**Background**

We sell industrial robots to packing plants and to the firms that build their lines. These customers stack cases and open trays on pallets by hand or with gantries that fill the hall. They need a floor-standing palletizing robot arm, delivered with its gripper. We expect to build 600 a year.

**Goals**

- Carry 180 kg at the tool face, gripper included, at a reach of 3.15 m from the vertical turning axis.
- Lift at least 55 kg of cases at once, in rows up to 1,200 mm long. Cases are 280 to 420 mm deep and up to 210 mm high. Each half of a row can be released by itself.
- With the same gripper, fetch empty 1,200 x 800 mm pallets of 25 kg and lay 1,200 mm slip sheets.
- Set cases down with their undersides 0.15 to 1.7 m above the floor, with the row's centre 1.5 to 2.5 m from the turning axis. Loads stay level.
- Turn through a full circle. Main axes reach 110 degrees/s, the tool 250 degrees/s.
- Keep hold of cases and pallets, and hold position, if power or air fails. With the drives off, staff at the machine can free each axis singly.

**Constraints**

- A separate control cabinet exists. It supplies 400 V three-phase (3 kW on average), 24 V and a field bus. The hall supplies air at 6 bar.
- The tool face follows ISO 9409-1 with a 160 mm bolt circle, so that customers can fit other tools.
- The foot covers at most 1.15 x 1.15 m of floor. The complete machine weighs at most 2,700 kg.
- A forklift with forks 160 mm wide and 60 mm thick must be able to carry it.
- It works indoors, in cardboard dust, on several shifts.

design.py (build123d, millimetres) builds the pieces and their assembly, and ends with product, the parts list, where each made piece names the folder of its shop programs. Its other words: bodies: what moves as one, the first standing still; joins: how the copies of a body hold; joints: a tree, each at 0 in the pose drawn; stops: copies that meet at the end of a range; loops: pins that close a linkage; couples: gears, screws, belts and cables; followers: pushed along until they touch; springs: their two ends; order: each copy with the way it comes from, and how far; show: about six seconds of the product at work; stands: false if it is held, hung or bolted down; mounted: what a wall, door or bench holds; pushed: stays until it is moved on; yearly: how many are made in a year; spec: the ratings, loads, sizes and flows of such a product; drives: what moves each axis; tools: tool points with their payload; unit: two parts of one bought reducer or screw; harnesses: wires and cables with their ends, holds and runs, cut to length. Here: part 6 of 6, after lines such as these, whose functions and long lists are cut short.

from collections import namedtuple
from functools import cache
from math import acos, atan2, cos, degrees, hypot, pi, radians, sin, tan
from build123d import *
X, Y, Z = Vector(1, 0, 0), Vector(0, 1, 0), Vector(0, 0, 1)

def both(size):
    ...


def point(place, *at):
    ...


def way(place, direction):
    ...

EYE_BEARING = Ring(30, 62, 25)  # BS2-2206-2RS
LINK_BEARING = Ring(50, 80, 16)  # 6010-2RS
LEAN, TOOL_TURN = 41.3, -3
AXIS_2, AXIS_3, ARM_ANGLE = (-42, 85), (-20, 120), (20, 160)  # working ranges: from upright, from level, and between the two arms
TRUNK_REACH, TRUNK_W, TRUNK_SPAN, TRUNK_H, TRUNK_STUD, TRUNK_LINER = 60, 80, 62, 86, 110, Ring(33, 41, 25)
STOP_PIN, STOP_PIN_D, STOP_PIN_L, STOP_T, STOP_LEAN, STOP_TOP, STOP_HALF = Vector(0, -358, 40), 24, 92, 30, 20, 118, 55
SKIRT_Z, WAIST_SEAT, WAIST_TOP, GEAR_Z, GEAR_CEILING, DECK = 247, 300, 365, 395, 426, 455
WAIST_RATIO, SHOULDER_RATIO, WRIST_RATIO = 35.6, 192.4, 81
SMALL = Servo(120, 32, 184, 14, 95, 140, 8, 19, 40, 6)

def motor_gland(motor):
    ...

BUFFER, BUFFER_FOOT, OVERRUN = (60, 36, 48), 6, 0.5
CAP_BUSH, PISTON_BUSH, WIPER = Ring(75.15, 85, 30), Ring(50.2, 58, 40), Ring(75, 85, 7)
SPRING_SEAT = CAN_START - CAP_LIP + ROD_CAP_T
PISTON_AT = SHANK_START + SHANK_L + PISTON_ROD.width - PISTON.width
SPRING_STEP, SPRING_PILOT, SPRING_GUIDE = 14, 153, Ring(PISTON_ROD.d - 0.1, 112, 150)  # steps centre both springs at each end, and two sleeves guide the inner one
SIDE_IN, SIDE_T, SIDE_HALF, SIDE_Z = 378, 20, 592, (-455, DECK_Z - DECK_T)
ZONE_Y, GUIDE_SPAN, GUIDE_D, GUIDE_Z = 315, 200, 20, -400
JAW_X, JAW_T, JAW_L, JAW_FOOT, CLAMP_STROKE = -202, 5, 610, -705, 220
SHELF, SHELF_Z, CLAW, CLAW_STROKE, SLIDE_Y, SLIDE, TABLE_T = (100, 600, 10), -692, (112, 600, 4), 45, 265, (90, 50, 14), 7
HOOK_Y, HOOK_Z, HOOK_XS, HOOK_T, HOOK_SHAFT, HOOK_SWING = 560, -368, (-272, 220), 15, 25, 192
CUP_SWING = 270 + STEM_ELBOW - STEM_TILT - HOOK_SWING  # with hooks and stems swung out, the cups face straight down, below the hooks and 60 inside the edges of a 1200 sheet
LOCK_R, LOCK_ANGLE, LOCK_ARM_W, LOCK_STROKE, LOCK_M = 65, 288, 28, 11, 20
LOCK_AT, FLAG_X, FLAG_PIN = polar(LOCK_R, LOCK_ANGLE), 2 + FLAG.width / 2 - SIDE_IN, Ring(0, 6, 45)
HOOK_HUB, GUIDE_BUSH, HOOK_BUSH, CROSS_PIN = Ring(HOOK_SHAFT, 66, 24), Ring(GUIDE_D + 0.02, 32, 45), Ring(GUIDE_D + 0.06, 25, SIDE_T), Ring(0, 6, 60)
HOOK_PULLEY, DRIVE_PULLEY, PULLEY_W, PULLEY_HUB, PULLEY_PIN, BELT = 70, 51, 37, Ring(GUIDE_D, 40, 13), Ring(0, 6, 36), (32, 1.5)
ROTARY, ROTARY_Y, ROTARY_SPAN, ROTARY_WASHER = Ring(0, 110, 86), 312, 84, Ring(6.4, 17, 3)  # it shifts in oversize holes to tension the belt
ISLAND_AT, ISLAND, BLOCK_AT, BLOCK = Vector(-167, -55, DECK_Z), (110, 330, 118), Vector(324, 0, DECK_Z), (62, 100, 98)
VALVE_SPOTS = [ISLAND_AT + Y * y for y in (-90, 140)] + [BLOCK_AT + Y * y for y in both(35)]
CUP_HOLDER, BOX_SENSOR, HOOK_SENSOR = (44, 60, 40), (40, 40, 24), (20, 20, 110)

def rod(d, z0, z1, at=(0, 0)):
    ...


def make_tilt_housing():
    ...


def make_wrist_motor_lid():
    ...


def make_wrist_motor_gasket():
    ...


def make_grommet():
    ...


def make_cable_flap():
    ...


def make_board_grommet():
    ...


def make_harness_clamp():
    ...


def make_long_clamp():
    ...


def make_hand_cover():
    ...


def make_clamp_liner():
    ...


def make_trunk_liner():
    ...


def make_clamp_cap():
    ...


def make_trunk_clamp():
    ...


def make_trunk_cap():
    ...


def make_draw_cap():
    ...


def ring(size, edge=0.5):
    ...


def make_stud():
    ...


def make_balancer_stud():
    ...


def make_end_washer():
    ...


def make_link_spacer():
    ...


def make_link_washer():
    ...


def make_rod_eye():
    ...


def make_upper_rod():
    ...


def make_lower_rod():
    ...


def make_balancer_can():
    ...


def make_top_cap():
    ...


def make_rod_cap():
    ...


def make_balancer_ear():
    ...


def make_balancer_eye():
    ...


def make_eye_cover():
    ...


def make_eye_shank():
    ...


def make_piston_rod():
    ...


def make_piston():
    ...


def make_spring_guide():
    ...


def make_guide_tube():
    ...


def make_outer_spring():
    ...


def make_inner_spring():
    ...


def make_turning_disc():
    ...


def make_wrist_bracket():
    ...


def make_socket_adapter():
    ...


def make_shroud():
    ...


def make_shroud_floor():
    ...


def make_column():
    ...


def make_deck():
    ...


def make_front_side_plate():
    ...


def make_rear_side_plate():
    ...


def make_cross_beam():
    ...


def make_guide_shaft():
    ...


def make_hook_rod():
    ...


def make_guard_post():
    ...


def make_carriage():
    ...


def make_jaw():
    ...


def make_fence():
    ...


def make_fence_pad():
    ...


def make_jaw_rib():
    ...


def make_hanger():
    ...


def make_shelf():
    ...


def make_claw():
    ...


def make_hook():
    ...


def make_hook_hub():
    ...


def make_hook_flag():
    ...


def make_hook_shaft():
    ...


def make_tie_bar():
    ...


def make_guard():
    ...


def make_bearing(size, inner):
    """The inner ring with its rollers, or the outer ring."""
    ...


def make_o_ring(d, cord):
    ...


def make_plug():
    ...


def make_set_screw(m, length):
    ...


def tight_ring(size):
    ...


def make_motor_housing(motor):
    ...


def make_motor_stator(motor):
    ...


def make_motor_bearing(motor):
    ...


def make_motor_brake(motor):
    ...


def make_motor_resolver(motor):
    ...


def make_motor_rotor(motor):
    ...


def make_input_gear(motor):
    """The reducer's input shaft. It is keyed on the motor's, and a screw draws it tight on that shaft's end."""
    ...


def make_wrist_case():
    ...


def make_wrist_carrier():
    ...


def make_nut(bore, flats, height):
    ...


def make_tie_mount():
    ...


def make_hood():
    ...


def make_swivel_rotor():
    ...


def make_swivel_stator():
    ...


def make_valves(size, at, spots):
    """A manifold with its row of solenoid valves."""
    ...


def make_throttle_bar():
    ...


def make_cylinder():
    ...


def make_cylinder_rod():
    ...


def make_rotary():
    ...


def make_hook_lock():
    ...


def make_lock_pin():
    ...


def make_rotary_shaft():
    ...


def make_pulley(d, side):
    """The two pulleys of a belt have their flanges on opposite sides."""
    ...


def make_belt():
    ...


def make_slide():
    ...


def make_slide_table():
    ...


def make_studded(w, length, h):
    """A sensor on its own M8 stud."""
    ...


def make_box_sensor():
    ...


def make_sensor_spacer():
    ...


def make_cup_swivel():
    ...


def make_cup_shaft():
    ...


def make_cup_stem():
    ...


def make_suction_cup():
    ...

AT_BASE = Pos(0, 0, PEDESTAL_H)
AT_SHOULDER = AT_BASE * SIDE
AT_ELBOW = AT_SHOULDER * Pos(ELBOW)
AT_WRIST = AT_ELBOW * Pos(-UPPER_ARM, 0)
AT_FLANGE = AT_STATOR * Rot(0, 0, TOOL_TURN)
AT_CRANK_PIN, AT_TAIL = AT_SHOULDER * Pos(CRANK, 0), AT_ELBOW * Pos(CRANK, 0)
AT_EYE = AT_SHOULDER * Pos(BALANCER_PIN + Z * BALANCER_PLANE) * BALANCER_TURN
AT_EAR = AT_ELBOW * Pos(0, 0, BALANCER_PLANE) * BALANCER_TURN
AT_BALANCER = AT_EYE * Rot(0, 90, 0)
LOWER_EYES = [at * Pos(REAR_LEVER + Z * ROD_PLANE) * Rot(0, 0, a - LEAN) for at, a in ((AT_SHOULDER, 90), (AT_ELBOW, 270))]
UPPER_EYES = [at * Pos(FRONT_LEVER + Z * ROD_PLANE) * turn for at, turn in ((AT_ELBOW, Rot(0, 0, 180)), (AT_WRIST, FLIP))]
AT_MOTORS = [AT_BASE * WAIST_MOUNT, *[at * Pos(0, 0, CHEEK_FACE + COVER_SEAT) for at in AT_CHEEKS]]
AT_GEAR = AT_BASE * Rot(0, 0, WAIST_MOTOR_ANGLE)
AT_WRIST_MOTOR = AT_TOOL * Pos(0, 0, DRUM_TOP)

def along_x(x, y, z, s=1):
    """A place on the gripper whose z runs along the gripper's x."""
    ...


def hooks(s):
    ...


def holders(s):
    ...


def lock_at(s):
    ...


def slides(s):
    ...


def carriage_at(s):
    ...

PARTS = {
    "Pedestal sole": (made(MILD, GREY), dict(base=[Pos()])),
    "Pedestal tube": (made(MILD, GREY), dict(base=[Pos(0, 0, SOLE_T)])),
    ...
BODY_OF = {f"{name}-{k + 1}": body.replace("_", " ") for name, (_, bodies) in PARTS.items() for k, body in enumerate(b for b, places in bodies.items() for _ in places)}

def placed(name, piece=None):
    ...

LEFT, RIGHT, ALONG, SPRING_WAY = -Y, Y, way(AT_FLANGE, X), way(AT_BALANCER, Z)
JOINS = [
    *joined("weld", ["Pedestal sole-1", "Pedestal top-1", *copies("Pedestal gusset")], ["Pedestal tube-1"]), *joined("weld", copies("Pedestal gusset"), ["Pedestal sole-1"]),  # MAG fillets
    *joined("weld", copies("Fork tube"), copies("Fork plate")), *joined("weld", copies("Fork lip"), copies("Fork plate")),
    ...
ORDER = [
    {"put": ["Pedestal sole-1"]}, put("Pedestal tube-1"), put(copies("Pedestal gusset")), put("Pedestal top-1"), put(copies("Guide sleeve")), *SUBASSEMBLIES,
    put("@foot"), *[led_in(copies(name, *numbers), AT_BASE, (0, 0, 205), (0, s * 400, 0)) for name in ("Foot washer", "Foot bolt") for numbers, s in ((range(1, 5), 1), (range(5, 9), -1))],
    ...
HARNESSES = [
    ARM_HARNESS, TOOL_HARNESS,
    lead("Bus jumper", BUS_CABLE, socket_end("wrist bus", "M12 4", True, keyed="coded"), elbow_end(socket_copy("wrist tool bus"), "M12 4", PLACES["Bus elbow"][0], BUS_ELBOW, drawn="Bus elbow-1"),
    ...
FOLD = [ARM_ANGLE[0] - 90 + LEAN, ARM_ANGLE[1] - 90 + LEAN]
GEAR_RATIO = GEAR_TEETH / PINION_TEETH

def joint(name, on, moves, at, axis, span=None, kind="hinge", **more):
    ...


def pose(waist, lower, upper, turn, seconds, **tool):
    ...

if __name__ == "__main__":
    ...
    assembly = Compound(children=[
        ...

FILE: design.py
        *placed("Link inner ring", make_bearing(LINK_BEARING, True)),  # Link inner ring
        *placed("Link spacer", make_link_spacer()),  # Link spacer
        *placed("Link washer", make_link_washer()),  # Link washer
        *placed("Link screw"),  # Link screw
        *placed("Balancer stud", make_balancer_stud()),  # Balancer stud
        *placed("Stud", make_stud()),  # Stud
        *placed("Eye inner ring", make_bearing(EYE_BEARING, True)),  # Eye inner ring
        *placed("Eye outer ring", make_bearing(EYE_BEARING, False)),  # Eye outer ring
        *placed("End washer", make_end_washer()),  # End washer
        *placed("End screw"),  # End screw
        *placed("Rod eye", make_rod_eye()),  # Rod eye
        *placed("Lower rod", make_lower_rod()),  # Lower rod
        *placed("Upper rod", make_upper_rod()),  # Upper rod
        *placed("Balancer can", make_balancer_can()),  # Balancer can
        *placed("Rod cap", make_rod_cap()),  # Rod cap
        *placed("Cap bush", tight_ring(CAP_BUSH)),  # Cap bush
        *placed("Rod wiper", ring(WIPER)),  # Rod wiper
        *placed("Top cap", make_top_cap()),  # Top cap
        *placed("Breather", make_plug() - rod(5, -12, 0)),  # Breather
        *placed("Guide tube", make_guide_tube()),  # Guide tube
        *placed("Balancer ear", make_balancer_ear()),  # Balancer ear
        *placed("Outer spring", make_outer_spring()),  # Outer spring
        *placed("Inner spring", make_inner_spring()),  # Inner spring
        *placed("Balancer eye", make_balancer_eye()),  # Balancer eye
        *placed("Eye cover", make_eye_cover()),  # Eye cover
        *placed("Eye cover screw"),  # Eye cover screw
        *placed("Eye shank", make_eye_shank()),  # Eye shank
        *placed("Piston rod", make_piston_rod()),  # Piston rod
        *placed("Piston", make_piston()),  # Piston
        *placed("Piston bush", tight_ring(PISTON_BUSH)),  # Piston bush
        *placed("Spring guide", make_spring_guide()),  # Spring guide
        *placed("Harness clamp", make_harness_clamp()),  # Harness clamp
        *placed("Long clamp", make_long_clamp()),  # Long clamp
        *placed("Clamp liner", make_clamp_liner()),  # Clamp liner
        *placed("Clamp cap", make_clamp_cap()),  # Clamp cap
        *placed("Clamp cap screw"),  # Clamp cap screw
        *placed("Hand cover", make_hand_cover()),  # Hand cover
        *placed("Hand cover screw"),  # Hand cover screw
        *placed("Long clamp screw"),  # Long clamp screw
        *placed("Draw screw"),  # Draw screw
        *placed("Clamp screw"),  # Clamp screw
        *placed("Grommet", make_grommet()),  # Grommet
        *placed("Cable flap", make_cable_flap()),  # Cable flap
        *placed("Trunk clamp", make_trunk_clamp()),  # Trunk clamp
        *placed("Trunk liner", make_trunk_liner()),  # Trunk liner
        *placed("Trunk cap", make_trunk_cap()),  # Trunk cap
        *placed("Draw cap", make_draw_cap()),  # Draw cap
        *placed("Board grommet", make_board_grommet()),  # Board grommet
        *placed("Trunk stud", make_set_screw(8, TRUNK_STUD)),  # Trunk stud
        *placed("Trunk nut", make_nut(8, 13, 6.8)),  # Trunk nut
        *placed("Tilt housing", make_tilt_housing()),  # Tilt housing
        *placed("Hub plug", make_set_screw(6, 6)),  # Hub plug
        *placed("Wrist case", make_wrist_case()),  # Wrist case
        *placed("Wrist carrier", make_wrist_carrier()),  # Wrist carrier
        *placed("Wrist input", make_input_gear(SMALL)),  # Wrist input
        *placed("Wrist input screw"),  # Wrist input screw
        *placed("Wrist case screw"),  # Wrist case screw
        *placed("Wrist motor housing", make_motor_housing(SMALL)),  # Wrist motor housing
        *placed("Wrist motor stator", make_motor_stator(SMALL)),  # Wrist motor stator
        *placed("Wrist motor bearing", make_motor_bearing(SMALL)),  # Wrist motor bearing
        *placed("Wrist motor brake", make_motor_brake(SMALL)),  # Wrist motor brake
        *placed("Wrist motor resolver", make_motor_resolver(SMALL)),  # Wrist motor resolver
        *placed("Wrist motor rotor", make_motor_rotor(SMALL)),  # Wrist motor rotor
        *placed("Wrist motor O-ring", make_o_ring(*motor_gland(SMALL)[:2])),  # Wrist motor O-ring
        *placed("Wrist motor gasket", make_wrist_motor_gasket()),  # Wrist motor gasket
        *placed("Wrist motor lid", make_wrist_motor_lid()),  # Wrist motor lid
        *placed("Wrist motor screw"),  # Wrist motor screw
        *placed("Turning disc", make_turning_disc()),  # Turning disc
        *placed("Disc screw"),  # Disc screw
        *placed("Wrist bracket", make_wrist_bracket()),  # Wrist bracket
        *placed("Socket adapter", make_socket_adapter()),  # Socket adapter
        *placed("Bracket screw"),  # Bracket screw
        *placed("Tool plug", make_hood()),  # Tool plug
        *placed("Swivel rotor", make_swivel_rotor()),  # Swivel rotor
        *placed("Swivel stator", make_swivel_stator()),  # Swivel stator
        *placed("Swivel screw"),  # Swivel screw
        *placed("Stay screw"),  # Stay screw
        *placed("Shroud", make_shroud()),  # Shroud
        *placed("Shroud floor", make_shroud_floor()),  # Shroud floor
        *placed("Shroud screw"),  # Shroud screw
        *placed("Column", make_column()),  # Column
        *placed("Column screw"),  # Column screw
        *placed("Deck", make_deck()),  # Deck
        *placed("Deck bolt"),  # Deck bolt
        *placed("Deck screw"),  # Deck screw
        *placed("Front side plate", make_front_side_plate()),  # Front side plate
        *placed("Rear side plate", make_rear_side_plate()),  # Rear side plate
        *placed("Side screw"),  # Side screw
        *placed("Cross beam", make_cross_beam()),  # Cross beam
        *placed("Guide shaft", make_guide_shaft()),  # Guide shaft
        *placed("Hanger", make_hanger()),  # Hanger
        *placed("Fence", make_fence()),  # Fence
        *placed("Fence pad", make_fence_pad()),  # Fence pad
        *placed("Fence screw"),  # Fence screw
        *placed("Clamp cylinder", make_cylinder()),  # Clamp cylinder
        *placed("Cylinder rod", make_cylinder_rod()),  # Cylinder rod
        *placed("Actuator washer", ring(ROTARY_WASHER, 0)),  # Actuator washer
        *placed("Actuator screw"),  # Actuator screw
        *placed("Carriage", make_carriage()),  # Carriage
        *placed("Guide bush", tight_ring(GUIDE_BUSH)),  # Guide bush
        *placed("Sensor spacer", make_sensor_spacer()),  # Sensor spacer
        *placed("Box sensor", make_box_sensor()),  # Box sensor
        *placed("Jaw", make_jaw()),  # Jaw
        *placed("Jaw screw"),  # Jaw screw
        *placed("Shelf", make_shelf()),  # Shelf
        *placed("Jaw rib", make_jaw_rib()),  # Jaw rib
        *placed("Rib screw"),  # Rib screw
        *placed("Shelf screw"),  # Shelf screw
        *placed("Claw slide", make_slide()),  # Claw slide
        *placed("Slide table", make_slide_table()),  # Slide table
        *placed("Slide screw"),  # Slide screw
        *placed("Claw", make_claw()),  # Claw
        *placed("Claw screw"),  # Claw screw
        *placed("Hook bush", tight_ring(HOOK_BUSH)),  # Hook bush
        *placed("Hook shaft", make_hook_shaft()),  # Hook shaft
        *placed("Hook", make_hook()),  # Hook
        *placed("Hook hub", make_hook_hub()),  # Hook hub
        *placed("Hub screw"),  # Hub screw
        *placed("Hook rod", make_hook_rod()),  # Hook rod
        *placed("Hook rod screw"),  # Hook rod screw
        *placed("Tie bar", make_tie_bar()),  # Tie bar
        *placed("Tie bar screw"),  # Tie bar screw
        *placed("Hook flag", make_hook_flag()),  # Hook flag
        *placed("Flag pin", tight_ring(FLAG_PIN)),  # Flag pin
        *placed("Hook lock", make_hook_lock()),  # Hook lock
        *placed("Lock pin", make_lock_pin()),  # Lock pin
        *placed("Cup swivel", make_cup_swivel()),  # Cup swivel
        *placed("Cup swivel screw"),  # Cup swivel screw
        *placed("Cup shaft", make_cup_shaft()),  # Cup shaft
        *placed("Cup stem", make_cup_stem()),  # Cup stem
        *placed("Suction cup", make_suction_cup()),  # Suction cup
        *placed("Hook actuator", make_rotary()),  # Hook actuator
        *placed("Actuator shaft", make_rotary_shaft()),  # Actuator shaft
        *placed("Pulley", make_pulley(HOOK_PULLEY, 1)),  # Pulley
        *placed("Drive pulley", make_pulley(DRIVE_PULLEY, -1)),  # Drive pulley
        *placed("Hub pin", tight_ring(CROSS_PIN)),  # Hub pin
        *placed("Pulley pin", tight_ring(PULLEY_PIN)),  # Pulley pin
        *placed("Hook belt", make_belt()),  # Hook belt
        *placed("Guard post", make_guard_post()),  # Guard post
        *placed("Post screw"),  # Post screw
        *placed("Guard", make_guard()),  # Guard
        *placed("Guard screw"),  # Guard screw
        *placed("Valve island", make_valves(ISLAND, ISLAND_AT, VALVE_SPOTS[:2])),  # Valve island
        *placed("Pressure block", make_valves(BLOCK, BLOCK_AT, VALVE_SPOTS[2:])),  # Pressure block
        *placed("Valve screw"),  # Valve screw
        *placed("Throttle bar", make_throttle_bar()),  # Throttle bar
        *placed("Throttle screw"),  # Throttle screw
        *placed("Tie mount", make_tie_mount()),  # Tie mount
        *placed("Hook sensor", make_studded(*HOOK_SENSOR)),  # Hook sensor
    ])

product = {
    "name": "Four-axis palletizing robot, 180 kg, 3.15 m, on a pedestal, with clamp gripper",
    "yearly": 600,
    "pieces": {name: spec if "bought" in spec else {"folder": name.lower().replace(" ", "_"), **spec} for name, (spec, _) in PARTS.items()},
    "bodies": {body: [copy for copy in BODY_OF if BODY_OF[copy] == body] for body in BODY_OF.values()},
    "joins": JOINS,
    # Axes 2 and 3 each have their whole range; the controller allows only the pairs that keep the elbow within its own
    "joints": [
        joint("axis 1", "base", "frame", AT_BASE * Pos(0, 0, WAIST_SEAT), Z, both(180)),
        joint("axis 2", "frame", "lower arm", AT_SHOULDER, LEFT, [a + LEAN for a in AXIS_2], after={"axis 3": 20}),
        joint("axis 3", "frame", "parallel arm", AT_SHOULDER, LEFT, AXIS_3, after={"axis 2": 50 + LEAN}),
        joint("elbow", "lower arm", "upper arm", AT_ELBOW, RIGHT, FOLD),
        joint("crank pin", "parallel arm", "parallel rod", AT_CRANK_PIN, LEFT, FOLD),
        joint("link pivot", "upper arm", "link", AT_ELBOW, RIGHT, AXIS_3),
        joint("wrist pivot", "upper arm", "wrist", AT_WRIST, RIGHT, AXIS_3),
        joint("lower rod pivot", "frame", "lower rod", LOWER_EYES[0], LEFT, [a + LEAN for a in AXIS_2]),
        joint("upper rod pivot", "link", "upper rod", UPPER_EYES[0], LEFT, AXIS_3),
        joint("balancer pivot", "frame", "balancer rod", AT_EYE, LEFT, (-1, 152)),
        joint("balancer stroke", "balancer rod", "balancer can", AT_BALANCER, SPRING_WAY, (-124, 137), "slide"),
        joint("axis 4", "wrist", "tool", AT_FLANGE, Z, [a - TOOL_TURN for a in both(300)], after={"axis 2": LEAN}),
        joint("centre gear", "frame", "centre gear", AT_GEAR * Pos(0, 0, GEAR_Z), Z),
        *[joint(f"motor {k}", "frame", f"rotor {k}", at, way(at, Z)) for k, at in enumerate(AT_MOTORS, 1)],
        joint("motor 4", "wrist", "rotor 4", AT_WRIST_MOTOR, Z),
        joint("stop finger", "base", "stop", AT_BASE * Pos(STOP_PIN), LEFT, (0, 2 * STOP_LEAN), holds_by=["Stop cover-1", "Stop finger-1"]),
        *[each for side, s in (("near", -1), ("far", 1)) for each in (
            joint(f"{side} clamp", "tool", f"{side} jaw", carriage_at(s), ALONG, (0, CLAMP_STROKE), "slide"),
            joint(f"{side} claw", f"{side} jaw", f"{side} claw", slides(s)[0], ALONG, (0, CLAW_STROKE), "slide"),
            joint(f"{side} hooks", "tool", f"{side} hooks", hooks(s)[0], ALONG * -s, (0, HOOK_SWING), after={f"{side} clamp": CLAMP_STROKE / 2}),
            joint(f"{side} lock", "tool", f"{side} lock", lock_at(s), ALONG, (0, LOCK_STROKE), "slide", after={f"{side} clamp": CLAMP_STROKE / 2, f"{side} hooks": HOOK_SWING}),
            joint(f"{side} vane", "tool", f"{side} vane", along_x(-SIDE_IN, s * ROTARY_Y, GUIDE_Z), ALONG * -s),
            *[joint(f"{side} cup {n}", f"{side} hooks", f"{side} cup {n}", at, ALONG * -s, (0, CUP_SWING), after={f"{side} clamp": CLAMP_STROKE / 2, f"{side} hooks": HOOK_SWING})
              for n, at in enumerate(holders(s), 1)])]],
    "loops": [{"between": between, "at": list(at.position), "axis": list(LEFT)} for between, at in (
        (["parallel rod", "upper arm"], AT_TAIL), (["lower rod", "link"], LOWER_EYES[1]), (["upper rod", "wrist"], UPPER_EYES[1]), (["balancer can", "upper arm"], AT_EAR))],
    "stops": [*[{"joint": "stop finger", "at": a, "between": ["Stop finger-1", "Base-1"]} for a in (0, 2 * STOP_LEAN)],
              *[{"joint": name, "at": span[k] + both(OVERRUN)[k], "between": [f"Buffer-{first + k}", link]} for k in (0, 1) for name, span, first, link in (
                  ("axis 2", [a + LEAN for a in AXIS_2], 1, "Lower arm-1"), ("axis 3", AXIS_3, 3, "Parallel arm-1"), ("elbow", FOLD, 5, "Lower arm-1"))]],
    "followers": [{"joint": "stop finger", "between": ["Stop finger-1", "Frame-1"], "pushed": True}],

    "couples": [
        {"follows": "centre gear", "drive": "axis 1", "ratio": -WAIST_RATIO, "between": ["Waist input-1", "Waist carrier-1"], "unit": True},
        {"follows": "motor 1", "drive": "centre gear", "ratio": -GEAR_RATIO, "between": ["Pinion-1", "Centre gear-1"]},
        {"follows": "motor 2", "drive": "axis 2", "ratio": SHOULDER_RATIO, "between": ["Shoulder input-1", "Shoulder carrier-1"], "unit": True},
        {"follows": "motor 3", "drive": "axis 3", "ratio": -SHOULDER_RATIO, "between": ["Shoulder input-2", "Shoulder carrier-2"], "unit": True},
        {"follows": "motor 4", "drive": "axis 4", "ratio": WRIST_RATIO, "between": ["Wrist input-1", "Wrist carrier-1"], "unit": True},
        *[{"follows": f"{side} vane", "drive": f"{side} hooks", "ratio": 44 / 32, "between": [f"Drive pulley-{k}", f"Pulley-{k}"], "belt": f"Hook belt-{k}"} for k, side in ((1, "near"), (2, "far"))]],
    "springs": [{"copy": copy, "from": ["balancer can", list(point(AT_BALANCER, 0, 0, SPRING_SEAT + step))], "to": ["balancer rod", list(point(AT_BALANCER, 0, 0, PISTON_AT - step))]}
                for copy, step in (("Outer spring-1", 0), ("Inner spring-1", SPRING_STEP))],
    # Torque at stall x ratio x 0.85, or the reducer's own limit; top speed is reached for moments only (4170 rpm, 378 V of back EMF).
    # With 180 kg on the flange, axis 2 holds at most 3400 N m beside the balancer, and axis 3 holds 3600.
    "drives": [
        {"joint": "axis 1", "by": ["Motor housing-1", "Motor rotor-1"], "rated": 3100, "peak": 7800, "speed": 130, "brake": True},
        {"joint": "axis 2", "by": ["Motor housing-2", "Motor rotor-2"], "rated": 4250, "peak": 11000, "speed": 130, "brake": True},
        {"joint": "axis 3", "by": ["Motor housing-3", "Motor rotor-3"], "rated": 4250, "peak": 11000, "speed": 130, "brake": True},
        {"joint": "axis 4", "by": ["Wrist motor housing-1", "Wrist motor rotor-1"], "rated": 620, "peak": 1800, "speed": 300, "brake": True},
        *[each for k, side in ((1, "near"), (2, "far")) for each in (
            {"joint": f"{side} clamp", "by": [f"Clamp cylinder-{k}", f"Cylinder rod-{k}"], "rated": 890, "peak": 990, "speed": 300},
            {"joint": f"{side} claw", "by": [f"Claw slide-{2 * k}", f"Slide table-{2 * k}"], "rated": 70, "peak": 80, "speed": 300},
            {"joint": f"{side} hooks", "by": [f"Hook actuator-{k}", f"Actuator shaft-{k}"], "rated": 27, "peak": 29, "speed": 180},
            {"joint": f"{side} lock", "by": [f"Hook lock-{k}", f"Lock pin-{k}"], "rated": 35, "peak": 40, "speed": 100},
            *[{"joint": f"{side} cup {n}", "by": [f"Cup {part}-{2 * k + n - 2}" for part in ("swivel", "shaft")], "rated": 0.5, "peak": 0.6, "speed": 180} for n in (1, 2)])]],
    "tools": [{"on": "Turning disc-1", "at": list(AT_FLANGE.position), "payload_kg": 180}],
    "harnesses": HARNESSES,
    "order": ORDER,
    "show": [pose(0, 25, 65, 3, 1.0, clamp=0, claw=0), pose(0, 25, 65, 3, 0.6, clamp=180), pose(0, 21, 58, 3, 0.3), pose(-45, 5, 15, 48, 0.7, claw=CLAW_STROKE), pose(-100, 48, 46, 93, 0.8),
             pose(-100, 52, 52, 93, 0.3, claw=0), pose(-100, 52, 52, 93, 0.3, clamp=CLAMP_STROKE / 2), pose(-60, 10, 10, 60, 1.1, hooks=HOOK_SWING), pose(-50, 35, 50, 50, 0.6, cups=CUP_SWING, lock=LOCK_STROKE),
             pose(-100, 42, 35, 93, 0.7), pose(-70, 10, 10, 60, 0.6, cups=0, lock=0), pose(-20, -20, 0, 10, 1.1, hooks=0), pose(0, -LEAN, 0, 0, 0.4, clamp=0)],
    "stands": False,
    "mounted": ["Pedestal sole-1"],
    # The arm weighs 1650 kg; pedestal (570), fork pockets (49) and gripper with swivel (135) are estimates.
    "spec": {"grams": 2400000, "volts": 400, "watts": 3000, "mates": [["Turning disc-1", "PCD 160"]]},
}
